We need a benchtop centrifuge for clinics and small labs that spin blood and cells in 50 mL conical tubes (29.3 mm body, 115 mm long, 35 mm cap). Four tubes at a time, in swing-out buckets, with at least 3,800 x g at the tube tip. The same four places should later take racks of smaller tubes, up to 250 g of rack and samples each. We'll also sell other rotors for it, running up to 12,000 rpm. Users swap rotors themselves, so the machine has to recognise the rotor and limit its speed.

It goes on crowded benches under wall cupboards: at most 520 mm wide, 650 mm deep and 820 mm high with the lid open. People load it standing, so keep the loading edge under 320 mm. Two people must be able to lift it, so 65 kg at most. It runs from a 230 V socket through a standard C14 inlet, under 1 kW, in rooms from 2 to 40 °C. Room-air cooling is fine; it needn't be refrigerated or aerosol-tight. Tubes leak, so a spill must never reach anything live. Rotor, buckets and tube holders go through the autoclave at 121 °C, and the rest gets wiped with water, detergent and 70% ethanol.

The lid should close with one hand, under 50 N, and stay open by itself. It must not open on a moving rotor, and no single fault may start the rotor with the lid open. If the power fails it stays locked, but users still need a way to get their samples out, and to see that the rotor has stopped first. It has to pass IEC 61010-2-020. We expect about 2,000 a year at a mid-range price. Processes and suppliers are up to you.

---

## What 3,800 × g asks of the rotor

I put the tube tip 152 mm from the axis and run at 5,000 rpm (523.6 rad/s). That gives 523.6² × 0.152 / 9.81 = 4,248 × g.

A bucket weighs about 0.27 kg. With 250 g in it, a place is 0.52 kg, centred about 117 mm out:

- Pull per place: 0.52 × 0.117 × 523.6² = 16.7 kN, or 8.3 kN on each of two pivots.
- Energy of a bucket that breaks loose: ½ × 0.52 × 61² ≈ 970 J.
- A 0.5 g mismatch between buckets: 0.0005 × 0.117 × 523.6² = 16 N of imbalance. I therefore match buckets within 0.5 g.

## Fitting the swing circle on the bench

The swinging buckets clear the 175 mm bowl radius by about 6 mm. A 4 mm guard ring surrounds the bowl, out to 185 mm. The remaining 50 mm on each side takes cables, cooling air and the lid's gas spring, so the housing is 470 mm wide.

| Choice | Taken | Alternative | Why it loses |
|---|---|---|---|
| Tip radius | 152 mm, 5,000 rpm | 180 mm, 4,350 rpm | The same surroundings make the machine 526 mm wide; the limit is 520 |
| | | 140 mm, faster | Tube caps reach 25 mm from the axis, inside the hub's 26.5 mm flats |
| Pivots | One piece with the cross | Pressed pins | Eight more joints that must never loosen |
| Chamber cooling | Closed bowl wall, air through the lid | Holes in the bowl | Spray would reach the mains parts |
| Lid lock | Geared crank and two hooks | Solenoid bolt | A plain bolt cannot draw the lid down on its seal |

## Rotor and buckets

The cross is 30 mm thick, with 12.5 mm arms. Each arm carries two pivot loads at right angles: 1.41 × 8.3 kN / (12.5 × 30) = 31 MPa, before its own mass. With only two opposite places loaded, the arm also bends: about 8.3 kN × 13 mm / (30 × 12.5² / 6) = 138 MPa, plus 16 MPa of pull and about 15 MPa from its own mass. That makes 169 MPa, about a third of yield. The pivots are 21.9 mm in diameter and blend into the cross at a 3 mm radius. Bucket grooves have a 22 mm seat and open downwards at 20° flanks, so a bucket drops on from above and cannot bind.

The bucket floor is 6.5 mm thick. Contents and its own mass press on it at about 3.4 MPa. As a clamped 65 × 47 mm plate it sees 0.43 × 3.4 × 47² / 6.5² ≈ 76 MPa. Notches matter more. I estimate peaks of about 160 MPa with 50 mL tubes and 200 MPa at 0.52 kg a place, against 505 MPa yield for 7075-T6.

A 1:5 cone centres the hub, a cross pin drives it and an M10 nut clamps it. The nut is captive, so undoing it also jacks the hub off its cone. Four magnets under the hub identify the rotor by their spacing.

## Soft mounts against bucket clearance

Three 30 mm rubber mounts let the rotor pass its resonance, estimated below 1,000 rpm. An accelerometer cuts the drive if the motor sways too far, and a steel bump ring leaves the motor 1.5 mm of sideways travel.

For pure sideways sway, 2.5 mm would be enough. But if the motor tilts about the middle of its mounts, that gap lets the buckets move 2.5 × (199 − 35) / (100 − 35) = 6.3 mm, which uses up their clearance. The bowl's locating pegs add 0.75 mm of play. The imbalance trip must act first, but it cannot halt a rotor that is coasting down. The bump ring's gap is therefore 1.5 mm: 1.5 × 164 / 65 + 0.75 = 4.5 mm, inside the 6 mm. If the motor levers on the ring and its mounts give 1 mm the other way, that spare is gone: 1.5 + 2.5 × 99 / 65 + 0.75 = 6.1 mm. The pegs' 5.5 mm holes in the ring must therefore shrink to 4.5 mm, which brings this to 5.6 mm, and the mounts' give must be measured. Whether a loaded rotor still passes its resonance without touching the ring, and keeps its buckets off the bowl if it does touch, has to be tested.

## Two air streams and one dry side

The bowl has no holes in its wall. A rubber boot closes the gap between bowl and motor, under a steel cover. Chamber air enters round the lid's rim, passes through the lid's centre hole, and leaves through a hollow ring, a duct and a rear slot. A separate 92 mm fan draws room air through the left vents and over the electronics and motor, then out under the floor.

## Keeping the lid shut on a moving rotor

Each hook's nose is an arc about its own pivot, so the lid's pull does not turn the hook. The crank rests past dead centre for both links, by 2.4° and 5.6°, and holds without power. The hooks' ramps draw the lid down its last 3 mm, and the lid squeezes the 14 mm seal by 2.5 mm.

Four switches, two for the lid and two for the hooks, run to the control board, which must put them in series in the inverter's enable line. The inverter's standstill contact must free the lock motor. After a power failure, the 6 mm rotor key turns the crank through a plugged hole in the front. It can do so while the rotor still turns, so a yellow label under the keyhole warns the user to look through the lid's window first, and to turn the key only when the rotor stands still. It is printed on its back, where ethanol can't reach the ink.

One gas spring lifts the lid. Shut, it gives 315 N × 66 mm = 20.8 N·m against about 17.5 N·m of weight, so the lid rises when released. Open, it gives 250 N × 73 mm = 18.2 N·m against roughly 7 N·m, so the lid stays up.

## Pieces and how 2,000 a year makes them

| Pieces | Material | Process | What it asks of the shape |
|---|---|---|---|
| Chassis, housing, liner, lock plate, brackets | Steel | Laser and bend | Bend reliefs, stock gauges |
| Guard ring | S235 | Laser, roll, weld | One butt seam, small holes |
| Bowl, motor cover | Stainless 304 | Spinning | Round corners, even wall |
| Cross, buckets | 7075-T6 | Forge, mill, hard anodise | Draft, round inside corners |
| Hub, nut, pins | Stainless 303 | Turning | Reliefs, chamfers |
| Hinge leaves | 7075-T6 | Extrude, saw, mill | One section |
| Fascia, panel, lid covers, duct | PC-ABS V0 | Injection moulding | Even walls, draft, cored bosses |
| Tube holders | PP | Injection moulding | Thin walls, short cores |
| Boot, guides, grommet | EPDM | Rubber moulding | Small undercuts |
| Keyhole label | PET film | Print, die-cut | Flat, round corners |

Laser cutting suits sheet parts at this volume because it needs no press tools. The 8,000 buckets a year justify forging dies.

## Bought parts

I buy the 650 W induction motor with tachometer and rotor pickup, inverter, 24 V supply, inlet, fan, gas spring, lock gear motor, rubber mounts, rim seal, switches and display.

## Order of assembly

1. Guard ring, feet, mounts, fan, motor and bump ring go on the chassis, then the electrical units and gas spring.
2. Lock and console, with the keyhole's label, are built as one front unit and screwed on.
3. Bowl, boot and cover follow, then the housing with its seal.
4. The lid is built aside, hung on two pins and joined to the gas spring.
5. The rotor is fixed, then buckets and tube holders.
6. Earth, insulation, interlock, speed and imbalance trip are tested.

## Check against the brief

| Target | Verdict |
|---|---|
| 3,800 × g at the tip | Met: 4,248 |
| Four 50 mL tubes | Met: bores 30.3 to 30.7 mm |
| 250 g a place | Arm (about 169 MPa) and floor (76 MPa) sections met against 505 MPa yield; pivots, bucket seats and fatigue to be tested |
| Rotors to 12,000 rpm, recognised | Drive met, rated to 14,000; recognition, the speed limit it must set and each rotor to be tested |
| 520 × 650 mm, 820 mm open | Met: 470 wide, about 585 deep with the lid open, 740 high |
| Loading edge 320 mm | Met: 289 |
| 65 kg | Met: 55 kg design mass |
| 230 V, C14 inlet, under 1 kW | C14 met; 900 W is the design rating. With 650 W at the shaft and 30 W for the 24 V supply, 1 kW needs motor and inverter at least 67% efficient together, to be measured |
| 2 to 40 °C | To be tested, with sample warming |
| Spills, cleaning, autoclave | Closed bowl and suitable materials; to be tested |
| Lid under 50 N, stays open | Stays open; closing estimated at 36 N, to be tested |
| Interlock and single faults | Powered lock has four switches and a standstill contact, circuit to be tested; the hand key can open the lid on a moving rotor and relies on the user to look first: missed, see the weak spots |
| Locked without power, manual release | Stays locked by the crank; the key's torque back through the gearbox is to be tested |
| See the rotor stop | Smoked 40 mm window over a 37 mm opening, no lamp inside; to be tested in poor light |
| IEC 61010-2-020 | To be tested, including burst containment |
| Mid-range price | Not costed |

Three weak spots remain. A motor that levers on the bump ring has no spare bucket clearance until the pegs' holes are made smaller. The manual release does not sense rotation, so the user must look through the window first. That stays open: the crank needs a block that frees it only at standstill, or you must tell me whether window and label are enough. The forgings' heat treatment and the rotor's balancing still need a supplier.

design.py (build123d, millimetres) builds the pieces and their assembly, and ends with product, the parts list, where each made piece names the folder of its shop programs. Its other words: bodies: what moves as one, the first standing still; joins: how the copies of a body hold; joints: a tree, each at 0 in the pose drawn; stops: copies that meet at the end of a range; loops: pins that close a linkage; followers: pushed along until they touch; springs: their two ends; cables: drawn only; order: each copy with the way it comes from, and how far; show: about six seconds of the product at work; bends: pressed aside as the other moves; yearly: how many are made in a year; spec: the ratings, loads, sizes and flows of such a product; turn: leaves its place by turning. Part 1 of 3:

FILE: design.py
from math import acos, atan2, cos, degrees, radians, sin, sqrt, tan

from build123d import *


# Housing and chassis
WIDTH, FRONT, REAR, DECK = 470, -250, 250, 275
FOOT_H, CHASSIS_T, SKIN_T = 15, 5, 1.5
FLOOR, SIDE = FOOT_H + CHASSIS_T, WIDTH / 2
SEAM = -240  # where fascia and housing meet
INNER = SIDE - 4  # half width of what stands inside the housing
BACK = REAR - SKIN_T  # outer face of the chassis' rear wall
AXIS_Y = 13
FEET = [(x, y) for x in (-198, 198) for y in (-214, 215)]
VENT, VENT_PITCH, VENT_COUNT, VENT_AT = (30, 4), (38, 10), (5, 23), (-125, 146)
LIP_SCREWS = [(x, y) for x in (-221, 221) for y in (-160, -10)]
REAR_SCREWS = [(x, z) for x in (-221, 221) for z in (50, 205)]
TAP_HOLE, M5_HOLE, M6_HOLE = 3.4, 5.5, 6.6
CLINCH = {4: (5.4, 7.9), 5: (6.4, 8.7)}  # hole and body of self-clinching nuts

# Chamber
BOWL_R, BOWL_T, BOWL_FLOOR, BOWL_CORNER, BOWL_LIP_R, BOWL_RIM_R, BOWL_HOLE_R = 175, 1, 108, 25, 4, 187, 62
SEAL_R, SEAL_W, SEAL_T, SEAL_H, BEAD_T = 164, 15, 2.5, 14, 1
BOWL_TOP = DECK - SKIN_T - SEAL_T
GUARD_R, GUARD_T, GUARD_H = 181, 4, BOWL_TOP - BOWL_T - FLOOR
CABLE_HOLE, BUSHING_GRIP, GUARD_ROWS, GUARD_HOLES = 20, 4.8, (45, 75), range(30, 151, 15)  # cooling air and leads
GUARD_TABS, GUARD_TAB = (90, 210, 330), (6, 4.5)  # degrees wide and deep; they set the ring in the floor

# Drive
MOUNT_D, MOUNT_H, MOUNT_PLATE = 30, 30, 2
MOUNTS = [Pos(0, AXIS_Y) * Rot(0, 0, a) * Pos(78, 0) for a in (30, 150, 270)]
MOTOR_Z, MOTOR_FLANGE, MOTOR_R, MOTOR_SHOULDER, NOSE_R, NOSE_Z = FLOOR + MOUNT_H, 9, 50, 114, 31, 132
COVER_T, COVER_RIM, COVER_SKIRT, COVER_SCREWS = 1, (62, 117), 4, [Rot(0, 0, a) * Pos(24, 0) for a in (90, 210, 330)]
SHAFT_D, CONE_Z, CONE_L, TAPER, THREAD_D, THREAD_L, THREAD_P = 20, 168, 25, 1 / 5, 10, 12, 1.5
DRIVER_D, DRIVER_Z, PICKUP_GAP = 6, 164.5, 3
SENSOR_AT = (0, 82)
BUMP_GAP, BUMP_R, BUMP_ARM, BUMP_ANGLES, POST_R, POST_L, PEG_R = 1.5, 72, 24, (0, 120, 240), 108, 75, 88
POSTS = [Rot(0, 0, a) * Pos(POST_R, 0) for a in BUMP_ANGLES]
PEGS = [Rot(0, 0, a) * Pos(PEG_R, 0) for a in BUMP_ANGLES[:2]]
FAN_S, FAN_T, FAN_PITCH, FAN_BORE, FAN_HUB, GRILLE = 92, 25, 82.5, 88, 37, (6, 11, 8)  # slots: width, pitch, count
FAN = Pos(0, AXIS_Y, FLOOR) * Rot(0, 0, 210) * Pos(120, 0)
FAN_SCREWS = [(i * FAN_PITCH / 2, k * FAN_PITCH / 2) for i in (-1, 1) for k in (-1, 1)]

# Rotor
PIVOT_R, PIVOT_Z = 86, 199
JOURNAL_D, JOURNAL_L, JOURNAL_ROOT, JOURNAL_EDGE = 21.9, 8.3, 3, 1
CROSS_T, CROSS_TIP, BAY, TIP_W, ARM_W, HUB_FLAT, WEB = 30, 108, 44, 11.5, 12.5, 26.5, 74
CROSS_TOP, CROSS_LOW = PIVOT_Z + CROSS_T / 2, PIVOT_Z - CROSS_T / 2
HUB_BORE, HUB_FLANGE_D, HUB_FLANGE_T, HUB_BOSS_D, HUB_LOW, HUB_TOP = 28, 48, 12, 34, 152, 195
CAP_D, CAP_T, HUB_SCREWS = 50, 6, [Rot(0, 0, a) * Pos(19.5, 0) for a in range(45, 360, 90)]
NUT_D, NUT_L, NUT_FLANGE_D, NUT_FLANGE_T, NUT_LIFT, NUT_THREAD, NUT_DRILL, KEY_AF = 16, 31, 24, 3, 7, 17, 21, 6
CAP_BORE, CAP_SPIGOT = NUT_D + 0.5, (HUB_BORE - 0.2, CROSS_TOP - HUB_TOP - NUT_FLANGE_T - NUT_LIFT)
HUB_SPIGOT, HUB_SLOT, SINK_D = HUB_BORE - 0.04, (DRIVER_D + 0.2, DRIVER_Z - HUB_LOW + DRIVER_D / 2 + 1), 6.7
HUB_LEAD, MAGNET = (8, 30), (3, 3)  # the slot's mouth: half width and slope
MAGNETS = [Rot(0, 0, a) * Pos(14.3, 0) for a in (62, 118, 242, 298)]  # their spacing is this rotor's code
BUCKET_L, BUCKET_BULGE, BUCKET_W, BUCKET_UP, BUCKET_DOWN, BUCKET_FLOOR, BUCKET_DRAFT, BUCKET_STOCK = 75, 4, 56, 21, 77, 6.5, 1, 1.2
CAVITY_L, CAVITY_W, CAVITY_R = 68, 50, 11.5
GROOVE_W, GROOVE_X, GROOVE_ROOT, BUCKET_END = JOURNAL_D + 0.1, BAY - JOURNAL_L - 0.2, 1, BAY - JOURNAL_ROOT
GROOVE_FLANK, GROOVE_MOUTH = 20, 26  # slope and half width: the flanks open straight from the close seat, so no pivot binds between them
SEAT_Y, SEAT_Z = GROOVE_W / 2 * cos(radians(GROOVE_FLANK)), GROOVE_W / 2 * sin(radians(GROOVE_FLANK)) + (JOURNAL_D - GROOVE_W) / 2
FUNNEL = [(SEAT_Y, SEAT_Z), (GROOVE_MOUTH, SEAT_Z - (GROOVE_MOUTH - SEAT_Y) / tan(radians(GROOVE_FLANK))), (GROOVE_MOUTH, -BUCKET_DOWN - 12)]  # the groove's flank in (y, z)
GROOVE_LEAD = (3, 30)  # the ramp at its mouth: depth and slope
CLIP_L, CLIP_W, CLIP_Y, CLIP_Z, CLIP_R = 14, 3, 26.8, 10, 8
MODULE_L, MODULE_W, MODULE_R, MODULE_H, MODULE_T, MODULES = 64, 45, 10, 22.5, 2, 4
TUBE_HOLE, TUBE_D, TUBE_L, TUBE_CONE, TUBE_TIP_D, TUBE_CAP = 30.5, 29.3, 115, 15, 5, (35, 13)  # 50 mL conical tube
STRAP_W, STRAP_T, TAB_H, CATCH_PLAY, CUSHION_T = 20, 1.6, 20, 0.8, 4.5
STACK_Z = BUCKET_FLOOR - BUCKET_DOWN

LID_OPEN, LID_GAP, LID_FRONT, LID_REAR, LID_H, LID_CROWN, SHELL_T, LINER_T = 62, 14, -251, 247, 33, 12, 3.5, 2.5
LID_Z, HINGE_Z = DECK + LID_GAP, DECK + LID_GAP / 2
DISC_R, DISC_T, RING_R, RING_H, EYE_D = 179, 2.5, (132, 154, 163), 22, 37
DISC_SCREWS = [Pos(0, AXIS_Y) * Rot(0, 0, a) * Pos(100, 0) for a in range(0, 360, 90)]
GLASS_D, GLASS_T, GLASS_FLANGE = 40, 2.5, (6, 2)
RAIL_X, RAIL_FRONT, RAIL_END, RAIL_W, RAIL_H, RAIL_T = 220, -237, -145, 9, 10, 2.5
RAIL_SCREWS = [(x, RAIL_FRONT) for x in (-160, 0, 160)] + [(s * RAIL_X, -165) for s in (-1, 1)]
AIR_SLOT, AIR_SLOT_AT = (80, 10), (171, 205)
RING_WINDOWS, RING_WINDOW = range(24, 79, 18), (155.5, 15, 7)  # inner radius, degrees wide, depth of the sill
AIR_D, AIR_HOLES = 22, [Pos(0, AXIS_Y) * Rot(0, 0, a) * Pos(147, 0) for a in range(28, 73, 11)]
DUCT, DUCT_H, DUCT_T = [(128, 60), (150, 68), (219, 190), (219, 217), (122, 217), (28, 169), (28, 134)], 20, 2
HINGE_X, HINGE_W, KNUCKLE_W, KNUCKLE_R, LEAF_L, LEAF_T, HINGE_PIN, LEAF_HOLE_Y = 160, 56, 28, 6.25, 30, 5.25, 6, -21
DECK_LEAF_HOLES, LID_LEAF_HOLES, HINGE_BORE = (-20, 20), (-8, 8), HINGE_PIN + 0.1
PIN_L, PIN_GROOVE_X, PIN_GROOVE = HINGE_W + 5, HINGE_W / 2 + 0.2, (5, 0.75)  # for E-clips DIN 6799
GAP_Y = KNUCKLE_R + 4
DECK_LEAF_GAPS, LID_LEAF_GAPS = [(0, KNUCKLE_W + 0.4, 2 * GAP_Y, 3.5)], [(s * KNUCKLE_W, KNUCKLE_W, 4 * GAP_Y, 2) for s in (-1, 1)]
STRIKER_X, STRIKER_Y, STRIKER_W, STRIKER_L, STRIKER_T, WINDOW, STRIKER_BAR = 188, -197, 28, 42, 4, 14, 6.5
PLATE_T, LINER_RIM, CORNER, CORNER_AT = 5, 25, (124, 86), (162, 193)
SHELL_SCREWS = [(s * x, y, z) for s in (-1, 1) for x, y, z in ((210, STRIKER_Y, LINER_T + STRIKER_T), (215, 228, LINER_T + PLATE_T))]
GUIDE, GUIDE_SLOT, GUIDE_H = (34, 48), (7, 34), 10
GROMMET, GROMMET_SLOT, GROMMET_H, GROMMET_Y, COLLAR_T = (36, 58), (24, 46), 4, 164, 2.5

# Gas spring 8/18 and its brackets; it is fully out when the lid is open
STRUT_X, STRUT_L, STRUT_STROKE, STRUT_LEAN, STRUT_BODY, STRUT_END, STRUT_EYE_T = -207, 285, 100, 27, 142, 20, 10
LUG_X, LUG_Y, LUG_DROP, LUG_SCREWS = STRUT_X + STRUT_EYE_T / 2 + 0.2, 169, 18, [(24, -8), (24, 8)]
STAND_SCREWS = [(-19, -11), (-19, 11)]
LID_SHUT = Pos(0, 0, LID_Z)
LID = Pos(0, REAR, HINGE_Z) * Rot(-LID_OPEN, 0, 0) * Pos(0, -REAR, -HINGE_Z) * LID_SHUT
STRUT_TOP = (LID * Pos(STRUT_X, LUG_Y, -LUG_DROP)).position
STRUT_WAY = Vector(0, sin(radians(STRUT_LEAN)), cos(radians(STRUT_LEAN)))
STRUT_FOOT = STRUT_TOP - STRUT_WAY * STRUT_L

# Lid lock in (x, z), right side as locked
LOCK_T, LOCK_Y, LOCK_HALF, LOCK_LIP_Y = 3, -193, 208, -232
LOCK_TOP = LID_Z - STRIKER_L - 0.5  # a slammed lid lands its strikers here, short of the switch's stop
LOCK_SCREWS, FASCIA_SCREWS = [(x, -214) for x in (-150, 0, 150)], [(x, z) for x in (-220, 220) for z in (50, 160)]
CRANK_Z, CRANK_R, CRANK_DISC_R, OVER_CENTRE, HOOK_Z, HOOK_SWING, HOOK_TAIL, HOOK_RAMP = 163, 16, 35, 4, 206, 24, 29, 7
BUSH_D, BUSH_BORE, BUSH_RIM, BUSH_FLANGE, BUSH_L, PIVOT_HOLE, LINK_W = 7, 5.2, 12, 1.5, 7, 7.1, 13
BUSH_SEAT = (BUSH_FLANGE + BUSH_L - PLATE_T) / 2  # a plate runs midway between flange and screw head; the screws get 2 N m
STRUT_BUSH = (8, 11, 0.7)
STOP_R, STOP_ANGLE, GEAR_SHAFT, GEAR_FLAT = 27, -18, 8, 3
SOCKET_D, SOCKET_SPIGOT, SOCKET_L, SOCKET_HEX, SET_SCREW_Z = 16, 12, 44, 10, 17
GEAR_SCREWS, GEAR_CAN_D, GEAR_CAN_Z = [(x, z) for x in (-14, 14) for z in (-38, 38)], 28, -62
CABLE_HOLES = [(100, 90), (140, 90)]
NOSE_IN = LID_Z - STRIKER_L + STRIKER_BAR - HOOK_Z


def polar(r, angle):
    return Vector(r * cos(radians(angle)), r * sin(radians(angle)))


HOOK_PIN = polar(30, 122)
SHUT_PIN, OPEN_PIN = (Vector(STRIKER_X, HOOK_Z - CRANK_Z) + HOOK_PIN.rotate(Axis.Z, a) for a in (0, HOOK_SWING))
LINK_L = SHUT_PIN.length - CRANK_R
OPEN_ANGLE = degrees(atan2(OPEN_PIN.Y, OPEN_PIN.X))
OPEN_TURN = degrees(acos((OPEN_PIN.length**2 + CRANK_R**2 - LINK_L**2) / (2 * OPEN_PIN.length * CRANK_R)))
CRANK_PINS = [polar(CRANK_R, a + OPEN_TURN) for a in (180 - OPEN_ANGLE, OPEN_ANGLE)]
HOOK_PINS = [Vector(-OPEN_PIN.X, OPEN_PIN.Y), OPEN_PIN]
LOCK_TURN = OPEN_TURN + OVER_CENTRE
LOCK = Plane((0, LOCK_Y, CRANK_Z), (1, 0, 0), (0, -1, 0)).location
SWITCH_T, SWITCH_HOLES, SWITCH_HINGE, SWITCH_PRESSED = 6.4, (-4.75, 4.75), (-8.6, 7.6, 3.2), 8.8  # it switches at 9.1 and bottoms at 8.3
SWITCHES = [Plane((s * (STRIKER_X - 4 - SWITCH_PRESSED), LOCK_Y, HOOK_Z - HOOK_TAIL + s * 5.5), (0, 0, -s), (0, -1, 0)).location for s in (-1, 1)]
V3, V3_HOLES, V3_HINGE = (27.8, 15.9, 10.3), [(-11.1, 5.15), (11.1, -5.15)], (-11.5, 8.2, 5.15)  # a lid switch is set to trip 3 before its striker is home
LID_SWITCHES = [Plane((s * (STRIKER_X + STRIKER_T / 2), LOCK_Y + LOCK_T + V3[2] / 2, LID_Z - STRIKER_L), (s, 0, 0), (0, -s, 0)).location
                * Rot(0, 0, 8) * Pos(-35, -10.3, -V3[2] / 2) for s in (-1, 1)]

# Console in (x, up its slope)
FASCIA_T, CONSOLE_LEAN, DRAFT = 3, 22, 1.5
GASKET, LIP_W, LIP_T = (452, 8, 2), 10, 1.8  # the deck laps a lip of the fascia, on foam
LIP = Pos(0, SEAM + LIP_W / 2, DECK - SKIN_T - 0.7 * GASKET[2]) * Rot(-0.5, 0, 0)
CONSOLE = Plane((0, FRONT - 8, DECK), (1, 0, 0), (0, -cos(radians(CONSOLE_LEAN)), sin(radians(CONSOLE_LEAN))))
WAVE = [(-SIDE, 239), (-114, 220), (-25, 187), (SIDE, 182)]  # the console's lower edge in (x, z)
FILM, FILM_T = [(10, -12), (216, -12), (216, -97), (112, -114), (10, -96)], 0.3
LABEL, LABEL_Z = (80, 30), 134  # on the fascia's front, under the keyhole
KEY_D, START_D, START_AT, KEY_FLANGE, KEY_UNDER, EMBOSS = 13.6, 20, (191, -72.5), 1.2, -FASCIA_T - 0.5, 0.5
BLUE_KEYS, PALE_KEYS = [(25, -35.5), (86.5, -71), (112.5, -71), (138.5, -71), (169, -35.5), (169, -54)], [(191, -35.5), (25, -75.5)]
KEYS = [*BLUE_KEYS, *PALE_KEYS, START_AT]
LAMP_AT, LAMP_Z, LAMP_PADS = (83, -30.5), -5.7, (78, -27)
LCD_AT, LCD_VIEW, LCD_HOLES, LCD_Z, PANE = (99, -45), (99, 12), (115, 26), -11, (105, 18, 1)
BOARD, BOARD_AT, BOARD_Z, BOARD_T, TACT_H = (204, 70), (108, -50), -20, 1.6, 7.3
BOARD_SCREWS = [(17, -55), (70, -21), (70, -78), (125.5, -79), (160, -21), (189, -53)]
PLUGS = {"supply": (44, -80), "lock motor": (46, -22), "switches": (87, -58), "imbalance": (106, -58),
         "motor": (124, -58), "inverter": (143, -22), "display": (103, -22)}
LCD_SCREWS = [(LCD_AT[0] + i * LCD_HOLES[0] / 2, LCD_AT[1] + k * LCD_HOLES[1] / 2) for i in (-1, 1) for k in (-1, 1)]

# On the rear wall in (x, z)
INLET_AT, SUPPLY_AT, INVERTER_AT = (-165, 70), (-110, 175), (115, 170)
EARTH_STUDS, LIP_STUD = [(x, 55) for x in (-120, -90, -60)], (221, -85)  # the last is on the housing's lip, in (x, y)
INLET_SCREWS = [(INLET_AT[0] + x, INLET_AT[1]) for x in (-20, 20)]
INLET_TABS = [(0, -11.5), (7, -15.5), (-7, -15.5), (4, 10.5), (-4, 10.5), (4, 17.5), (-4, 17.5)]  # earth, then live and neutral: inlet, switch in, switch out
SUPPLY_HOLES, INVERTER_HOLES = [(-27.5, 0), (27.5, 0)], [(x, z) for x in (-65, 65) for z in (-45, 45)]
LOW = (Align.CENTER, Align.CENTER, Align.MIN)
HIGH = (Align.CENTER, Align.CENTER, Align.MAX)


def folded(plane, corners, t, width):
    """Sheet bent square at an inside radius of t; corners are the outside, anticlockwise."""
    outside = [Vector(p) for p in corners]
    left = [Vector(0, 0, t).cross((b - a).normalized()) for a, b in zip(outside, outside[1:])]
    inside = [p + a + b for p, a, b in zip(outside, [Vector()] + left, left + [Vector()])]
    with BuildPart() as sheet:
        with BuildSketch(plane) as section:
            Polygon(*outside, *inside[::-1], align=None)
            for points, radius in ((inside, t), (outside, 2 * t)):
                fillet([section.vertices().sort_by_distance(p)[0] for p in points[1:-1]], radius)
        extrude(amount=width / 2, both=True, dir=plane.z_dir)
    return sheet.part


def flange(corner, inward, along, length, width, t):
    """A flange at an edge of the sheet, with a relief at each end; inward points back into the sheet."""
    plane = Plane(corner, inward, Vector(inward).cross(Vector(along)))
    with Locations(plane):
        Box(2 * (2.5 * t + 0.5), 2 * t, width + 4 * t, mode=Mode.SUBTRACT)
    add(folded(plane, [(0, length), (0, 0), (4 * t, 0)], t, width))


def turned(*points, rounds=()):
    """A solid of revolution about z through (r, z) points; rounds: (index, radius)."""
    with BuildPart() as solid:
        with BuildSketch(Plane.XZ) as section:
            Polygon(*points, align=None)
            for index, radius in rounds:
                fillet(section.vertices().sort_by_distance(points[index])[0], radius)
        revolve()
    return solid.part


def walled(line, t):
    """A wall of revolution, t thick to the left of a line in (r, z)."""
    with BuildPart() as wall:
        with BuildSketch(Plane.XZ):
            with BuildLine():
                add(line)
                offset(amount=t, side=Side.LEFT)
            make_face()
        revolve()
    return wall.part


def holes(plane, points, d, depth=6):
    with Locations(plane), Locations(*points):
        Cylinder(d / 2, 2 * depth, mode=Mode.SUBTRACT)


def bosses(plane, places, d, pilot):
    """Cored screw bosses under plane; places: (x, y, length, depth of the hole)."""
    for x, y, length, depth in places:
        with Locations(plane * Pos(x, y, -length)):
            Cone(d / 2, d / 2 + length * tan(radians(0.6)), length, align=LOW)
            Cone(pilot / 2, pilot / 2 - depth * tan(radians(0.5)), depth, align=LOW, mode=Mode.SUBTRACT)


def shifted(points, by):
    return [(x + by[0], y + by[1]) for x, y in points]


WALL = Plane.XZ.offset(-BACK)


def make_chassis():
    with BuildPart() as chassis:
        add(folded(Plane.YZ, [(SEAM + 2, FOOT_H), (BACK, FOOT_H), (BACK, DECK - SKIN_T), (REAR - 36, DECK - SKIN_T)], CHASSIS_T, 2 * INNER))
        base = Plane.XY.offset(FOOT_H)
        holes(base, FEET, 5)
        holes(base, LIP_SCREWS + LOCK_SCREWS + shifted(STAND_SCREWS, (LUG_X, STRUT_FOOT.Y)), 6)
        holes(base, MOUNTS, 9)
        holes(base, [Pos(0, AXIS_Y) * p for p in POSTS], M6_HOLE)
        holes(Plane(FAN), FAN_SCREWS, M5_HOLE)
        wide, pitch, count = GRILLE
        for y in [(k - (count - 1) / 2) * pitch for k in range(count)]:
            with BuildSketch(Plane(FAN)), Locations((0, y)):
                SlotOverall(round(sqrt(FAN_BORE**2 - 4 * y**2)), wide)
            extrude(amount=-CHASSIS_T, mode=Mode.SUBTRACT)
        with BuildSketch(base), Locations(*[Pos(0, AXIS_Y) * Rot(0, 0, a) * Pos(GUARD_R + GUARD_T / 2, 0) for a in GUARD_TABS]):
            Rectangle(GUARD_T + 1, radians(GUARD_TAB[0]) * GUARD_R + 2)
        extrude(amount=CHASSIS_T, mode=Mode.SUBTRACT)
        holes(Plane.XY.offset(DECK - SKIN_T), [(s * HINGE_X + x, REAR + LEAF_HOLE_Y) for s in (-1, 1) for x in DECK_LEAF_HOLES], 5)
        holes(WALL, REAR_SCREWS, 5)
        holes(WALL, INLET_SCREWS, 3)
        holes(WALL, EARTH_STUDS, 4)
        holes(WALL, shifted(SUPPLY_HOLES, SUPPLY_AT), 3.5)
        holes(WALL, shifted(INVERTER_HOLES, INVERTER_AT), 4.5)
        with BuildSketch(WALL), Locations(INLET_AT):
            RectangleRounded(27.5, 47.5, 2)  # for an IEC 60320 C14 inlet
        extrude(amount=CHASSIS_T, mode=Mode.SUBTRACT)
    return chassis.part


def make_housing():
    front = SEAM + 0.5
    with BuildPart() as housing:
        add(folded(Plane.XZ.offset(-(front + REAR) / 2), [(SIDE, FLOOR), (SIDE, DECK), (-SIDE, DECK), (-SIDE, FLOOR)], SKIN_T, REAR - front))
        for s in (-1, 1):
            flange((s * SIDE, -85, FLOOR), (0, 0, 1), (-s, 0, 0), 23, 180, SKIN_T)
            flange((s * SIDE, REAR, 128), (0, -1, 0), (-s, 0, 0), 23, 190, SKIN_T)
        with BuildSketch(Plane.XY.offset(DECK)):
            with Locations((0, AXIS_Y)):
                Circle(SEAL_R + SEAL_T + 0.1)
            for s in (-1, 1):
                with Locations((s * STRIKER_X, STRIKER_Y)):
                    RectangleRounded(GUIDE_SLOT[0] + 2 * COLLAR_T, GUIDE_SLOT[1] + 2 * COLLAR_T, 2 + COLLAR_T)
            with Locations((STRUT_X, GROMMET_Y)):
                RectangleRounded(GROMMET_SLOT[0] + 2 * COLLAR_T, GROMMET_SLOT[1] + 2 * COLLAR_T, 2 + COLLAR_T)
        extrude(amount=-SKIN_T, mode=Mode.SUBTRACT)
        with BuildSketch(Plane.YZ.offset(-SIDE)), Locations(VENT_AT), GridLocations(*VENT_PITCH, *VENT_COUNT):
            SlotOverall(*VENT)
        extrude(amount=SKIN_T, mode=Mode.SUBTRACT)
        holes(Plane.XY.offset(DECK), [(s * HINGE_X + x, REAR + LEAF_HOLE_Y) for s in (-1, 1) for x in DECK_LEAF_HOLES], 6)
        holes(Plane.XY.offset(FLOOR), LIP_SCREWS, CLINCH[5][0])
        holes(Plane.XY.offset(FLOOR), [LIP_STUD], 4)
        holes(WALL, REAR_SCREWS, 6)
    return housing.part


def make_guard_ring():
    with BuildPart() as ring:  # rolled and butt welded at the front
        Cylinder(GUARD_R + GUARD_T, GUARD_H, align=LOW)
        Cylinder(GUARD_R, GUARD_H, align=LOW, mode=Mode.SUBTRACT)
        for a in GUARD_HOLES:
            holes(Plane(Rot(0, 0, a) * Plane.YZ.offset(GUARD_R).location), [(0, z - FLOOR) for z in GUARD_ROWS], CABLE_HOLE, 8)
        for a in GUARD_TABS:
            with BuildSketch(Plane.XZ.rotated((0, 0, a - GUARD_TAB[0] / 2))), Locations((GUARD_R, 0)):
                Rectangle(GUARD_T, GUARD_TAB[1], align=(Align.MIN, Align.MAX))
            revolve(revolution_arc=GUARD_TAB[0])
    return ring.part


def bowl_line():
    rim = BOWL_TOP - BOWL_FLOOR
    with BuildLine() as inside:
        FilletPolyline((BOWL_RIM_R, rim), (BOWL_R, rim), (BOWL_R, 0), (BOWL_HOLE_R, 0), radius=[BOWL_LIP_R + BOWL_T, BOWL_CORNER])
    return inside.line


def make_bowl():
    return walled(bowl_line(), BOWL_T)


def make_bump_ring():
    """A wobbling motor strikes it before a bucket can reach the bowl; two pegs centre the bowl on it."""
    with BuildPart() as ring:
        with BuildSketch() as outline:
            Circle(BUMP_R)
            with PolarLocations(POST_R / 2, len(POSTS)):
                SlotCenterToCenter(POST_R, BUMP_ARM)
            fillet(outline.vertices().filter_by(lambda v: abs(Vector(v).length - BUMP_R) < 0.1), 10)
            Circle(MOTOR_R + BUMP_GAP, mode=Mode.SUBTRACT)
        extrude(amount=PLATE_T)
        holes(Plane.XY, POSTS, M6_HOLE)
        holes(Plane.XY, PEGS, M5_HOLE)
    return ring.part


def make_motor_boot():
    """Its bead lies in a groove of the motor, its rim laps the hole in the bowl's floor (z = 0), and the fold between lets the motor sway."""
    a, b, t, fold = MOTOR_R - 0.3, BOWL_HOLE_R, 1.5, 9
    return turned((a, fold), (a, 2), (a - 0.8, 2), (a - 0.8, 0), (a, 0), (a, -5), (a + t, -5), (a + t, fold - t), (b - 2.5 - t, fold - t), (b - 2.5 - t, -5), (b - 1.5, -5),
                  (b + 0.8, -BOWL_T), (b, -BOWL_T), (b, 0), (b + 6, 0), (b + 6, 1), (b + 4, 2), (b - 2.5, 2), (b - 2.5, fold), rounds=[(0, 4), (7, 2.5), (8, 2.5), (18, 4)])


def cover_line():
    with BuildLine() as inside:
        FilletPolyline((HUB_BOSS_D / 2, 0), (NOSE_R + 3, 0), *[(COVER_RIM[0], COVER_RIM[1] - NOSE_Z - drop) for drop in (0, COVER_SKIRT)], radius=6)  # the skirt hides the cut edge
    return inside.line


def make_motor_cover():
    with BuildPart() as cover:
        add(walled(cover_line(), COVER_T))
        holes(Plane.XY, COVER_SCREWS, 4.5)
    return cover.part


def make_grommet(size, slot, height):
    """A rubber pad on the deck (z = 0) with a collar that snaps through it."""
    with BuildPart() as pad:
        with BuildSketch():
            RectangleRounded(*size, 9)
        extrude(amount=height, taper=8)
        fillet(pad.edges().group_by(Axis.Z)[-1], 2)
        with BuildSketch():
            RectangleRounded(slot[0] + 2 * COLLAR_T, slot[1] + 2 * COLLAR_T, 2 + COLLAR_T)
        extrude(amount=-SKIN_T)
        with BuildSketch(Plane.XY.offset(-SKIN_T)):
            RectangleRounded(slot[0] + 2 * COLLAR_T + 1.2, slot[1] + 2 * COLLAR_T + 1.2, 2.6 + COLLAR_T)
        extrude(amount=-3, taper=20)
        with BuildSketch():
            RectangleRounded(*slot, 2)
        extrude(amount=height + 5, both=True, mode=Mode.SUBTRACT)
        chamfer(pad.faces().sort_by(Axis.Z)[-1].inner_wires()[0].edges(), height / 5)
    return pad.part


def make_striker_guide():
    with BuildPart() as guide:
        add(make_grommet(GUIDE, GUIDE_SLOT, GUIDE_H))
        with BuildSketch(), GridLocations(20.6, 0, 2, 1):  # cored out
            RectangleRounded(7.4, 37, 3)
        extrude(amount=GUIDE_H - COLLAR_T, taper=3, mode=Mode.SUBTRACT)
    return guide.part


def make_strut_grommet():
    return make_grommet(GROMMET, GROMMET_SLOT, GROMMET_H)


# Fascia and console


def fascia_body(inset=0):
    """The fascia's outside, or with an inset the room behind it."""
    face = Plane.XZ.offset(-SEAM)
    with BuildPart() as brow:
        with BuildSketch(face) as outline:
            with BuildLine():
                crest = ThreePointArc(*WAVE[:3])
                TangentArc(*WAVE[2:], tangent=crest % 1)
                Polyline(WAVE[-1], (SIDE, DECK), (-SIDE, DECK), WAVE[0])
            make_face()
            fillet([v for v in outline.vertices() if abs(v.X) > SIDE - 1], 7)
            if inset:
                offset(amount=-inset)
        extrude(amount=75)
        draft(brow.faces() - brow.faces().filter_by(face), face, DRAFT)
        split(bisect_by=CONSOLE.offset(-inset), keep=Keep.BOTTOM)
        fillet(brow.faces().filter_by(CONSOLE)[0].edges(), 4 - inset)
    with BuildPart() as body:
        with BuildSketch(face), Locations((0, FOOT_H + inset)):
            RectangleRounded(WIDTH - 2 * inset - 1, DECK - FOOT_H - 2 * inset - 15, 6 - inset, align=(Align.CENTER, Align.MIN))
        extrude(amount=SEAM - FRONT - inset, taper=DRAFT)
        fillet(body.edges().group_by(Axis.Y)[0], 4 - inset)
        add(brow.part)
    return body.part


def film_outline(inset=0):
    with BuildSketch() as film:
        with BuildLine():
            Polyline(FILM[4], *FILM[:3])
            ThreePointArc(*FILM[2:])
        make_face()
        fillet(film.vertices(), 5)
        if inset:
            offset(amount=-inset)
    return film.sketch


def panel_seat():
    """Tapers more than the console leans, so that it leaves the fascia's mould."""
    with BuildPart() as seat:
        with BuildSketch():
            add(film_outline())
        extrude(amount=-FASCIA_T, taper=CONSOLE_LEAN + 3)
    return seat.part


def make_fascia():
    with BuildPart() as fascia:
        add(fascia_body())
        add([fascia_body(FASCIA_T), CONSOLE * panel_seat()], mode=Mode.SUBTRACT)
        with BuildSketch(Plane(LIP * Pos(0, -22.5) * Rot(-89.5, 0, 0))):
            Rectangle(GASKET[0] + 2, LIP_T, align=(Align.CENTER, Align.MIN))
        extrude(amount=22.5 + LIP_W / 2, taper=0.5)
        bosses(Plane.XZ.offset(-FRONT - FASCIA_T), [(*p, LOCK_LIP_Y - FRONT - FASCIA_T, 14.5) for p in FASCIA_SCREWS], 8.4, TAP_HOLE)
        holes(Plane.XZ.offset(-FRONT), [(0, CRANK_Z)], 12)  # for the release key
    return fascia.part


def make_deck_gasket():
    with BuildPart() as gasket:
        with BuildSketch():
            RectangleRounded(*GASKET[:2], 1)
        extrude(amount=GASKET[2])
    return gasket.part


def make_release_label():
    """Warns to look through the lid's window, and to turn the key only when the rotor stands still."""
    with BuildPart() as label:
        with BuildSketch():
            RectangleRounded(*LABEL, 3)
        extrude(amount=FILM_T)
    return label.part


def make_panel():
    with BuildPart() as panel:
        with BuildSketch(Plane.XY.offset(-FILM_T)):
            add(film_outline(0.9))
        extrude(amount=-FASCIA_T)
        add(panel_seat(), mode=Mode.INTERSECT)
        bosses(Plane.XY.offset(-FASCIA_T), [(*p, -BOARD_Z - FASCIA_T, 10) for p in BOARD_SCREWS] + [(*p, -LCD_Z - FASCIA_T, 8.5) for p in LCD_SCREWS], 6, 2.4)
        with BuildSketch(), Locations(LCD_AT):
            RectangleRounded(PANE[0] + 0.6, PANE[1] + 0.6, 2.3)
        extrude(amount=-FILM_T - PANE[2], mode=Mode.SUBTRACT)
        with BuildSketch(), Locations(LCD_AT):
            RectangleRounded(LCD_VIEW[0] + 1, LCD_VIEW[1] + 1, 1)
        extrude(amount=-FASCIA_T, mode=Mode.SUBTRACT)
        holes(Plane.XY, KEYS[:-1], KEY_D + 0.6)
        holes(Plane.XY, [START_AT], START_D + 0.6)
        with Locations((*LAMP_AT, LAMP_Z + 1)):
            Cone(2.7, 2.8, -FASCIA_T - LAMP_Z - 1, align=LOW)
        holes(Plane.XY, [LAMP_AT], 3.1)
    return panel.part


def make_panel_film():
    """One unbroken sheet over keys, lamp and display, with a pillow embossed at each key."""
    with BuildPart() as film:
        with BuildSketch():
            add(film_outline(0.6))
        extrude(amount=FILM_T)
        for places, r in ((KEYS[:-1], KEY_D / 2), ([START_AT], START_D / 2)):
            for z, grow, mode in ((FILM_T, FILM_T / 2, Mode.ADD), (0, 0, Mode.SUBTRACT)):
                with Locations(*[(*p, z) for p in places]):
                    Cone(r + EMBOSS + grow, r + grow, EMBOSS, align=LOW, mode=mode)
    return film.part


def make_display_pane():
    with BuildPart() as pane:
        with BuildSketch():
            RectangleRounded(*PANE[:2], 2)
        extrude(amount=PANE[2])
    return pane.part


def make_key(d=KEY_D):
    """A plunger under a pillow of the film, crowned so that the pillow can give; its stem grips the switch's square head."""
    r, rim, top, low, seat = d / 2, d / 2 + KEY_FLANGE, EMBOSS - FILM_T, KEY_UNDER - KEY_FLANGE, BOARD_Z + TACT_H
    with BuildPart() as key:
        add(turned((0, top), (2, top), (r - 0.1, top - 0.4), (r, KEY_UNDER), (rim, KEY_UNDER), (rim, low), (r - 1.2, low), (r - 1.35, top - 1.7),
                   (3.35, top - 1.7), (3.2, seat - 2.6), (0, seat - 2.6), rounds=[(2, 0.5)]))
        with Locations((0, 0, seat)):
            Box(3.76, 3.76, 2.6, align=HIGH, mode=Mode.SUBTRACT)
            Cone(1.7, 1.55, top - 1.7 - seat, align=LOW, mode=Mode.SUBTRACT)
    return key.part


def make_start_key():
    return make_key(START_D)


def make_control_board():
    with BuildPart() as board:  # seen from the keys' side
        with BuildSketch(), Locations(BOARD_AT):
            Rectangle(*BOARD)
        extrude(amount=BOARD_T)
        holes(Plane.XY, BOARD_SCREWS, 3.2)
        holes(Plane.XY, [(x + i * 6.25, y + k * 2.5) for x, y in KEYS for i in (-1, 1) for k in (-1, 1)], 1.3)
    return board.part


# Rotor: z = 0 on the pivots' axes


def cross_outline():
    half, root = ARM_W / sqrt(2), BAY + 1.5
    side = [(HUB_FLAT - half, HUB_FLAT), (root, root + half), (root, 62), (BAY, 69), (BAY, CROSS_TIP), (BAY + TIP_W, CROSS_TIP)]
    with BuildSketch() as arm:
        with BuildLine():
            Polyline(*[p[::-1] for p in side[::-1]], (HUB_FLAT, 0), (0, 0), (0, HUB_FLAT), *side)
            ThreePointArc(side[-1], (WEB, WEB), side[-1][::-1])
        make_face()
        for point, radius in zip(side, (12, 12, 12, 12, 2, 3)):
            for p in (point, point[::-1]):
                fillet(arm.vertices().sort_by_distance(p)[0], radius)
    with BuildSketch() as outline, PolarLocations(0, 4):
        add(arm.sketch)
    return outline.sketch


def make_rotor_cross():
    with BuildPart() as cross:
        with BuildSketch():
            add(cross_outline())
            Circle(HUB_BORE / 2, mode=Mode.SUBTRACT)
        extrude(amount=CROSS_T / 2, both=True)
        holes(Plane.XY, HUB_SCREWS, 3.4, CROSS_T)
        r = JOURNAL_D / 2  # the pivots are one with the prongs
        pivot = turned((0, -1), (r + 3.5, -1), (r + 3.5, 0), (r, 0), (r, JOURNAL_L), (0, JOURNAL_L), rounds=[(3, JOURNAL_ROOT), (4, JOURNAL_EDGE)])
        with PolarLocations(PIVOT_R, 4), Locations(*[Location((0, s * BAY, 0), (s * 90, 0, 0)) for s in (-1, 1)]):
            add(pivot)
    return cross.part


def cone_d(z):
    return SHAFT_D - (z - CONE_Z) * TAPER


def make_rotor_hub():
    """Centres on the motor's cone and is driven by its cross pin; the nut cannot reach its thread until that pin is in the slot."""
    low, neck, top = HUB_LOW - PIVOT_Z, -CROSS_T / 2, HUB_TOP - PIVOT_Z
    with BuildPart() as hub:
        add(turned((cone_d(HUB_LOW) / 2, low), (HUB_BOSS_D / 2, low), (HUB_BOSS_D / 2, neck - HUB_FLANGE_T), (HUB_FLANGE_D / 2, neck - HUB_FLANGE_T), (HUB_FLANGE_D / 2, neck),
                   (HUB_SPIGOT / 2, neck), (HUB_SPIGOT / 2, top - 0.5), (HUB_SPIGOT / 2 - 0.5, top), (cone_d(HUB_TOP) / 2, top)))
        with Locations((0, 0, low)):
            Box(HUB_FLANGE_D, *HUB_SLOT, align=LOW, mode=Mode.SUBTRACT)
        with BuildSketch(Plane.YZ):
            Polygon((-HUB_LEAD[0], low), (HUB_LEAD[0], low), (0, low + HUB_LEAD[0] * tan(radians(HUB_LEAD[1]))), align=None)
        extrude(amount=HUB_BOSS_D, both=True, mode=Mode.SUBTRACT)
        holes(Plane.XY.offset(low), MAGNETS, MAGNET[0] + 0.1, MAGNET[1] + 0.2)
        holes(Plane.XY.offset(neck - HUB_FLANGE_T / 2), HUB_SCREWS, 3, HUB_FLANGE_T / 2)
    return hub.part


def make_hub_cap():
    """z = 0 on the cross; the spigot stops the nut, which then jacks the hub off its cone."""
    r, (d, length) = CAP_BORE / 2, CAP_SPIGOT
    with BuildPart() as cap:
        add(turned((r, -length), (d / 2, -length), (d / 2, 0), (CAP_D / 2, 0), (CAP_D / 2, CAP_T - 0.8), (CAP_D / 2 - 0.8, CAP_T), (r, CAP_T)))
        with Locations((0, 0, CAP_T)), Locations(*HUB_SCREWS):
            CounterSinkHole(1.7, SINK_D / 2, counter_sink_angle=90)
    return cap.part


def make_rotor_nut():
    r, core = NUT_D / 2, (THREAD_D - THREAD_P) / 2
    with BuildPart() as nut:
        add(turned((THREAD_D / 2, 0), (NUT_FLANGE_D / 2, 0), (NUT_FLANGE_D / 2, NUT_FLANGE_T), (r, NUT_FLANGE_T), (r, NUT_L - 1), (r - 1, NUT_L), (KEY_AF / 2, NUT_L),
                   (KEY_AF / 2, NUT_DRILL + 0.45), (core, NUT_DRILL), (core, NUT_THREAD), (THREAD_D / 2, NUT_THREAD)))
        with BuildSketch(Plane.XY.offset(NUT_L)):
            RegularPolygon(KEY_AF / 2 + 0.03, 6, major_radius=False)  # ISO 2936 key
        extrude(amount=NUT_DRILL - NUT_L, mode=Mode.SUBTRACT)
    return nut.part


def bucket_outline():
    x, y = BUCKET_L / 2, BUCKET_W / 2
    with BuildSketch() as outline:
        with BuildLine():
            for s in (-1, 1):
                Line((-x, s * y), (x, s * y))
                ThreePointArc((s * x, -y), (s * (x + BUCKET_BULGE), 0), (s * x, y))
        make_face()
        fillet(outline.vertices(), 15)
    return outline.sketch


def bucket_blank():
    """The bucket as forged, with stock on its rim and under its floor."""
    top = Plane.XY.offset(BUCKET_UP)
    with BuildPart() as blank:
        with BuildSketch(top):
            add(bucket_outline())
        extrude(amount=-BUCKET_UP - BUCKET_DOWN - BUCKET_STOCK, taper=BUCKET_DRAFT)
        fillet(blank.edges().group_by(Axis.Z)[0], 6)
        with BuildSketch(top):
            RectangleRounded(CAVITY_L, CAVITY_W, CAVITY_R)
        extrude(amount=STACK_Z - BUCKET_UP, taper=BUCKET_DRAFT, mode=Mode.SUBTRACT)
        fillet(blank.faces().filter_by(Plane.XY).sort_by(Axis.Z)[1].edges(), 2)
        extrude(blank.faces().sort_by(Axis.Z)[-1], amount=BUCKET_STOCK)
    return blank.part


def make_bucket():
    """Its floor is faced to one weight, within 0.5 g."""
    seat, (deep, slope) = (JOURNAL_D - GROOVE_W) / 2, GROOVE_LEAD
    with BuildPart() as groove:
        with BuildSketch(Plane.YZ.offset(GROOVE_X)):
            with Locations((0, seat)):
                Circle(GROOVE_W / 2)
            Polygon(*[(-y, z) for y, z in FUNNEL], *FUNNEL[::-1], align=None)
        extrude(amount=10, dir=(1, 0, 0))
        fillet(groove.edges().group_by(Axis.X)[0], GROOVE_ROOT)
    with BuildPart() as bucket:
        add(bucket_blank())
        with Locations((0, 0, BUCKET_UP)):
            Box(2 * BUCKET_END, 2 * BUCKET_W, BUCKET_UP + BUCKET_DOWN, align=HIGH, mode=Mode.INTERSECT)
        with PolarLocations(0, 2):
            add(groove.part, mode=Mode.SUBTRACT)
        with BuildSketch(Plane.XZ):
            Polygon((GROOVE_X - deep, -BUCKET_DOWN), (GROOVE_X + deep, -BUCKET_DOWN), (GROOVE_X + deep, 2 * deep / tan(radians(slope)) - BUCKET_DOWN), align=None)
            mirror(about=Plane.YZ)
        extrude(amount=BUCKET_W, both=True, mode=Mode.SUBTRACT)
        with BuildSketch(Plane.XY.offset(CLIP_Z)), GridLocations(0, 2 * (CLIP_Y + CLIP_R), 1, 2):  # for the clips of a cap
            SlotCenterToCenter(CLIP_L, 2 * CLIP_R)
        extrude(amount=CLIP_W / 2, both=True, mode=Mode.SUBTRACT)
    return bucket.part


def make_adapter_module():
    """One of a stack, cored from below; the carrier's strap runs under it and up its ends."""
    r, lean = TUBE_HOLE / 2, MODULE_H * tan(radians(0.5))
    with BuildPart() as core:
        with BuildSketch():
            RectangleRounded(MODULE_L - 2 * MODULE_T, MODULE_W - 2 * MODULE_T, MODULE_R - MODULE_T)
            with GridLocations(MODULE_L, 0, 2, 1):
                Rectangle(2 * (STRAP_T + 0.4 + MODULE_T), STRAP_W + 1 + 2 * MODULE_T, mode=Mode.SUBTRACT)
        extrude(amount=MODULE_H - MODULE_T - 0.5, taper=0.6)
        Cone(r + MODULE_T - lean, r + MODULE_T + lean / 2, MODULE_H, align=LOW, mode=Mode.SUBTRACT)
    with BuildPart() as module:
        with BuildSketch():
            RectangleRounded(MODULE_L, MODULE_W, MODULE_R)
            with GridLocations(MODULE_L, 0, 2, 1):
                Rectangle(2 * (STRAP_T + 0.4), STRAP_W + 1, mode=Mode.SUBTRACT)
        extrude(amount=MODULE_H, taper=0.6)
        chamfer(module.faces().sort_by(Axis.Z)[0].edges().filter_by(lambda e: abs(e.center().Y) > STRAP_W / 2 + 1), 1.2)
        with BuildSketch(Plane.XY.offset(MODULE_H)):
            RectangleRounded(MODULE_L - 10, MODULE_W - 4, MODULE_R - 4)
        extrude(amount=-0.5, mode=Mode.SUBTRACT)
        add(core.part, mode=Mode.SUBTRACT)
        add(turned((0, 0), (r - lean / 2, 0), (r + lean / 2, MODULE_H - 1.1), (r + 0.7, MODULE_H - 0.5), (0, MODULE_H - 0.5)), mode=Mode.SUBTRACT)
        Box(MODULE_L, STRAP_W + 1, STRAP_T, align=LOW, mode=Mode.SUBTRACT)
    return module.part


def make_adapter_carrier():
    """A springy strap; its catches hold the stack, its tabs lift it out."""
    x, stack = MODULE_L / 2 - 0.4, MODULES * MODULE_H + CATCH_PLAY
    with BuildPart() as carrier:
        with BuildSketch(Plane.XZ) as strap:
            Rectangle(2 * x, stack + TAB_H, align=(Align.CENTER, Align.MIN))
            fillet(strap.vertices().group_by(Axis.Y)[0], 2)
            with Locations((0, STRAP_T)):
                Rectangle(2 * (x - STRAP_T), stack + TAB_H, align=(Align.CENTER, Align.MIN), mode=Mode.SUBTRACT)
        extrude(amount=STRAP_W / 2, both=True, taper=0.6)
        with BuildSketch(Plane.YZ), Locations((0, -10)):
            RectangleRounded(STRAP_W + 0.2, stack + TAB_H + 9.8, 4, align=(Align.CENTER, Align.MIN))
        extrude(amount=MODULE_L, both=True, mode=Mode.INTERSECT)
        with BuildSketch(Plane.XZ):
            Polygon((x - 1, stack), (x - 1, stack + 7), (x - STRAP_T - 1.1, stack + 1), (x - STRAP_T - 1.1, stack), align=None)
            mirror(about=Plane.YZ)
        extrude(amount=5, both=True, taper=0.6)
    return carrier.part


def make_tube_cushion():
    """A rigid seat for the cone of a 50 mL tube; its ribs lead the load straight down to the bucket's floor."""
    r, mouth, rise = TUBE_HOLE / 2 - 0.3, TUBE_D / 2 - 1.2, 2 * TUBE_CONE / (TUBE_D - TUBE_TIP_D)
    cone = lambda radius: CUSHION_T + (radius - TUBE_TIP_D / 2) * rise
    with BuildPart() as pockets:
        add(turned((5.5, 0), (r - 2, 0), (r - 2.15, cone(r - 2.15) - 4.8), (5.55, cone(5.55) - 4.8)))
        for a in range(0, 180, 45):
            with BuildSketch(Plane.XY.offset(cone(r))):
                Rectangle(TUBE_HOLE, 1.9, rotation=a)
            extrude(amount=-cone(r), taper=0.6, mode=Mode.SUBTRACT)
    with BuildPart() as cushion:
        add(turned((0, 0), (r, 0), (r, STRAP_T), (r - 0.2, cone(mouth)), (mouth, cone(mouth)), (TUBE_TIP_D / 2, CUSHION_T), (0, CUSHION_T)))
        add(pockets.part, mode=Mode.SUBTRACT)
        Box(TUBE_HOLE, STRAP_W + 1, STRAP_T, align=LOW, mode=Mode.SUBTRACT)
    return cushion.part


# Lid


def shell_body(inset=0):
    """The lid's outside, or with an inset the room in it."""
    middle, top = (LID_FRONT + LID_REAR) / 2, LID_H - inset
    with BuildPart() as body:
        with BuildSketch(), Locations((0, middle)):
            RectangleRounded(WIDTH - 2 * inset, LID_REAR - LID_FRONT - 2 * inset, 12 - inset)
        extrude(amount=top, taper=DRAFT)
        fillet(body.edges().group_by(Axis.Z)[-1], 8 - inset)
        with Locations((0, AXIS_Y, top)):
            Cone(205 - inset / 4, 165 - inset / 4, LID_CROWN, align=LOW)
        fillet(body.edges().group_by(Axis.Z)[-1], 40 - inset)
    return body.part


def make_lid_shell():
    ceiling = LID_H - SHELL_T
    with BuildPart() as shell:
        add(shell_body())
        add(shell_body(SHELL_T), mode=Mode.SUBTRACT)
        bosses(Plane.XY.offset(ceiling), [(x, y, ceiling - z, ceiling - z - 1) for x, y, z in SHELL_SCREWS], 8.4, TAP_HOLE + 0.1)
        holes(Plane.XY.offset(LID_H + LID_CROWN), [(0, AXIS_Y)], GLASS_D + 0.2)
    return shell.part


def make_sight_glass():
    """z = 0 under the shell's crown; air comes in round the liner's rim and passes under its skirt to the eye of the lid."""
    r, low, (wide, thick) = GLASS_D / 2, LINER_T + 14 - LID_H - LID_CROWN + SHELL_T, GLASS_FLANGE
    return turned((0, SHELL_T), (r - 0.1, SHELL_T), (r, 0), (r + wide, 0), (r + wide, -thick), (r + 0.3, -thick), (r - 0.1, low), (r - 1.7, low), (r - 2.2, SHELL_T - GLASS_T), (0, SHELL_T - GLASS_T))

def make_lid_liner():
    front, rear = LID_FRONT + SHELL_T + 1.5, LID_REAR - SHELL_T - 1.5
    half, middle = SIDE - SHELL_T - 1.5, (front + rear) / 2
    with BuildPart() as liner:
        with BuildSketch(), Locations((0, middle)):
            RectangleRounded(2 * half, rear - front, 7)
        extrude(amount=LINER_T)
        for s, y in ((-1, front), (1, rear)):
            flange((s * half, middle, 0), (-s, 0, 0), (0, 0, 1), LINER_RIM, rear - front - 44, LINER_T)
            flange((0, y, 0), (0, -s, 0), (0, 0, 1), LINER_RIM, 2 * half - 44, LINER_T)
        with BuildSketch():
            with Locations(AIR_SLOT_AT):
                RectangleRounded(*AIR_SLOT, 1.5)
            with Locations(*[(s * (STRIKER_X + STRIKER_T / 2), STRIKER_Y) for s in (-1, 1)]):
                Rectangle(2 * STRIKER_T + 0.6, STRIKER_W + 0.6)
        extrude(amount=LINER_T, mode=Mode.SUBTRACT)
        holes(Plane.XY, [(0, AXIS_Y)], EYE_D + 3)
        holes(Plane.XY, AIR_HOLES, AIR_D)
        holes(Plane.XY, RAIL_SCREWS, 3.4)
        holes(Plane.XY, DISC_SCREWS, CLINCH[4][0])
        holes(Plane.XY, [p[:2] for p in SHELL_SCREWS], 4.8)
        holes(Plane.XY, [(s * HINGE_X + x, REAR + LEAF_HOLE_Y) for s in (-1, 1) for x in LID_LEAF_HOLES] + shifted(LUG_SCREWS, (LUG_X, LUG_Y)), 6)
    return liner.part


def make_corner_plate():
    """Takes the screws of hinge and lug, and leads their moment into the liner's rim; drawn for the right side."""
    with BuildPart() as plate:
        with BuildSketch():
            with Locations(CORNER_AT):
                RectangleRounded(*CORNER, 5)
            with Locations(AIR_SLOT_AT):
                RectangleRounded(*AIR_SLOT, 4, mode=Mode.SUBTRACT)
        extrude(amount=PLATE_T)
        holes(Plane.XY, [(HINGE_X + x, REAR + LEAF_HOLE_Y) for x in LID_LEAF_HOLES] + [(-x, y) for x, y in shifted(LUG_SCREWS, (LUG_X, LUG_Y))], 5)
        holes(Plane.XY, [SHELL_SCREWS[3][:2]], M5_HOLE)
    return plate.part


def disc_line():
    inner, crest, outer = RING_R
    with BuildLine() as back:
        FilletPolyline((DISC_R, 0), (outer - 2, 0), (crest, -RING_H - 1), (inner + 1, 0), (EYE_D / 2, 0), radius=[4, 4, 4])
    return back.line


def make_lid_disc():
    """Hangs under the liner (z = 0); its ring dips into the bowl and its brim meets the seal. The rotor's air leaves through the hollow ring."""
    r, wide, sill = RING_WINDOW
    with BuildPart() as disc:
        add(walled(disc_line(), DISC_T))
        fillet(disc.edges().filter_by(GeomType.CIRCLE).filter_by(lambda e: 10 < e.radius < EYE_D).sort_by(Axis.Z)[0], 1.5)
        holes(Plane.XY.shift_origin((0, -AXIS_Y, 0)), DISC_SCREWS, 4.6)
        for a in RING_WINDOWS:
            with BuildSketch(Plane.XY.offset(-RING_H - 1)):
                Polygon((0, 0), polar(DISC_R, a - wide / 2), polar(DISC_R, a + wide / 2), align=None)
                Circle(r - 1, mode=Mode.SUBTRACT)
            extrude(amount=RING_H + 1 - sill, taper=3, mode=Mode.SUBTRACT)
    return disc.part


def duct_body(inset=0):
    with BuildPart() as body:
        with BuildSketch() as outline:
            Polygon(*DUCT, align=None)
            fillet(outline.vertices(), 7)
            if inset:
                offset(amount=-inset)
        extrude(amount=DUCT_H - inset, taper=3)
        fillet(body.edges().group_by(Axis.Z)[-1], 3.5 - inset)
    return body.part


def make_air_duct():
    """A hood on the liner (z = 0), from the holes over the ring to the slot; it steps over the corner plate."""
    with BuildPart() as duct:
        add(duct_body())
        add(duct_body(DUCT_T), mode=Mode.SUBTRACT)
        with BuildSketch(), Locations(CORNER_AT):
            Rectangle(CORNER[0] + 1.5, CORNER[1] + 1.5)
        extrude(amount=PLATE_T + 0.2, taper=3, mode=Mode.SUBTRACT)
    return duct.part


def make_lid_rail():
    """A rib that keeps fingers out of the lid's gap; it is screwed to the liner from inside."""
    with BuildPart() as rail:
        with BuildSketch() as outline:
            for grow, mode in ((RAIL_W / 2, Mode.ADD), (-RAIL_W / 2, Mode.SUBTRACT)):
                with Locations((0, RAIL_FRONT - grow)):
                    RectangleRounded(2 * (RAIL_X + grow), 300, 12 + grow, align=(Align.CENTER, Align.MIN), mode=mode)
            with Locations((0, RAIL_END)):
                Rectangle(WIDTH, 300, align=(Align.CENTER, Align.MIN), mode=Mode.SUBTRACT)
            fillet(outline.vertices().group_by(Axis.Y)[-1], 4)
        extrude(amount=-RAIL_H, taper=3)
        fillet(rail.edges().group_by(Axis.Z)[0], 3)
        with BuildSketch():  # cored out
            offset(outline.sketch, -RAIL_T)
            with Locations(*RAIL_SCREWS):
                Rectangle(7, 7, mode=Mode.SUBTRACT)
        extrude(amount=RAIL_T - RAIL_H, taper=3, mode=Mode.SUBTRACT)
        with Locations(*RAIL_SCREWS):
            Cone(1.12, 1.2, 8, align=HIGH, mode=Mode.SUBTRACT)
    return rail.part


def make_striker():
    """x = 0 in its blade; the foot lies on the liner, so the liner bears the pull."""
    x, top = STRIKER_T / 2, LINER_T + STRIKER_T
    with BuildPart() as striker:
        add(folded(Plane.XZ, [(30, top), (-x, top), (-x, -STRIKER_L)], STRIKER_T, STRIKER_W))
        fillet(striker.edges().filter_by(Axis.X).group_by(Axis.Z)[0], 2.5)
        with BuildSketch(Plane.YZ), Locations((0, STRIKER_BAR + WINDOW / 2 - STRIKER_L)):
            RectangleRounded(WINDOW, WINDOW, 2.5)
        extrude(amount=x, both=True, mode=Mode.SUBTRACT)
        holes(Plane.XY.offset(top), [(SHELL_SCREWS[2][0] - STRIKER_X, 0)], 4.8, STRIKER_T)
    return striker.part


def make_strut_lug():
    with BuildPart() as lug:
        add(folded(Plane.XZ, [(32, 0), (0, 0), (0, -LUG_DROP - 8)], PLATE_T, 30))
        chamfer(lug.edges().filter_by(Axis.X).group_by(Axis.Z)[0], 9)
        holes(Plane.YZ, [(0, -LUG_DROP)], 5)
        holes(Plane.XY, LUG_SCREWS, M5_HOLE)
    return lug.part


def make_strut_stand():
    high = STRUT_FOOT.Z - FLOOR
    with BuildPart() as stand:
        add(folded(Plane.XZ, [(-28, 0), (PLATE_T, 0), (PLATE_T, high + 9)], PLATE_T, 40))
        chamfer(stand.edges().filter_by(Axis.X).group_by(Axis.Z)[-1], 14)
        holes(Plane.YZ, [(0, high)], 5)
        holes(Plane.XY, STAND_SCREWS, 5)
    return stand.part


def leaf_section():
    with BuildSketch() as section:
        Circle(KNUCKLE_R)
        with Locations((0, -LID_GAP / 2)):
            Rectangle(LEAF_L, LEAF_T, align=(Align.MAX, Align.MIN))
    return section.sketch


def make_leaf(gaps, screws):
    """A length of extrusion along x, its knuckle milled away at gaps (middle, width, length, radius)."""
    with BuildPart() as leaf:
        with BuildSketch(Plane.YZ):
            add(leaf_section())
            Circle(HINGE_BORE / 2, mode=Mode.SUBTRACT)
        extrude(amount=HINGE_W / 2, both=True)
        for middle, width, length, radius in gaps:
            with BuildSketch(), Locations((middle, -GAP_Y)):
                RectangleRounded(width, length, radius, align=(Align.CENTER, Align.MIN))
            extrude(amount=LID_GAP, both=True, mode=Mode.SUBTRACT)
        holes(Plane.XY.offset(-LID_GAP / 2), [(x, LEAF_HOLE_Y) for x in screws], M5_HOLE)
    return leaf.part


def make_deck_leaf():
    return make_leaf(DECK_LEAF_GAPS, DECK_LEAF_HOLES)


def make_lid_leaf():
    return make_leaf(LID_LEAF_GAPS, LID_LEAF_HOLES)


def make_hinge_pin():
    """Slides in by hand; an E-clip at each end keeps it."""
    r, root, end = HINGE_PIN / 2, PIN_GROOVE[0] / 2, PIN_L / 2
    half = [(r, PIN_GROOVE_X), (root, PIN_GROOVE_X), (root, PIN_GROOVE_X + PIN_GROOVE[1]), (r, PIN_GROOVE_X + PIN_GROOVE[1]), (r, end - 0.5), (r - 0.5, end), (0, end)]
    return turned(*[(x, -z) for x, z in half[::-1]], *half)
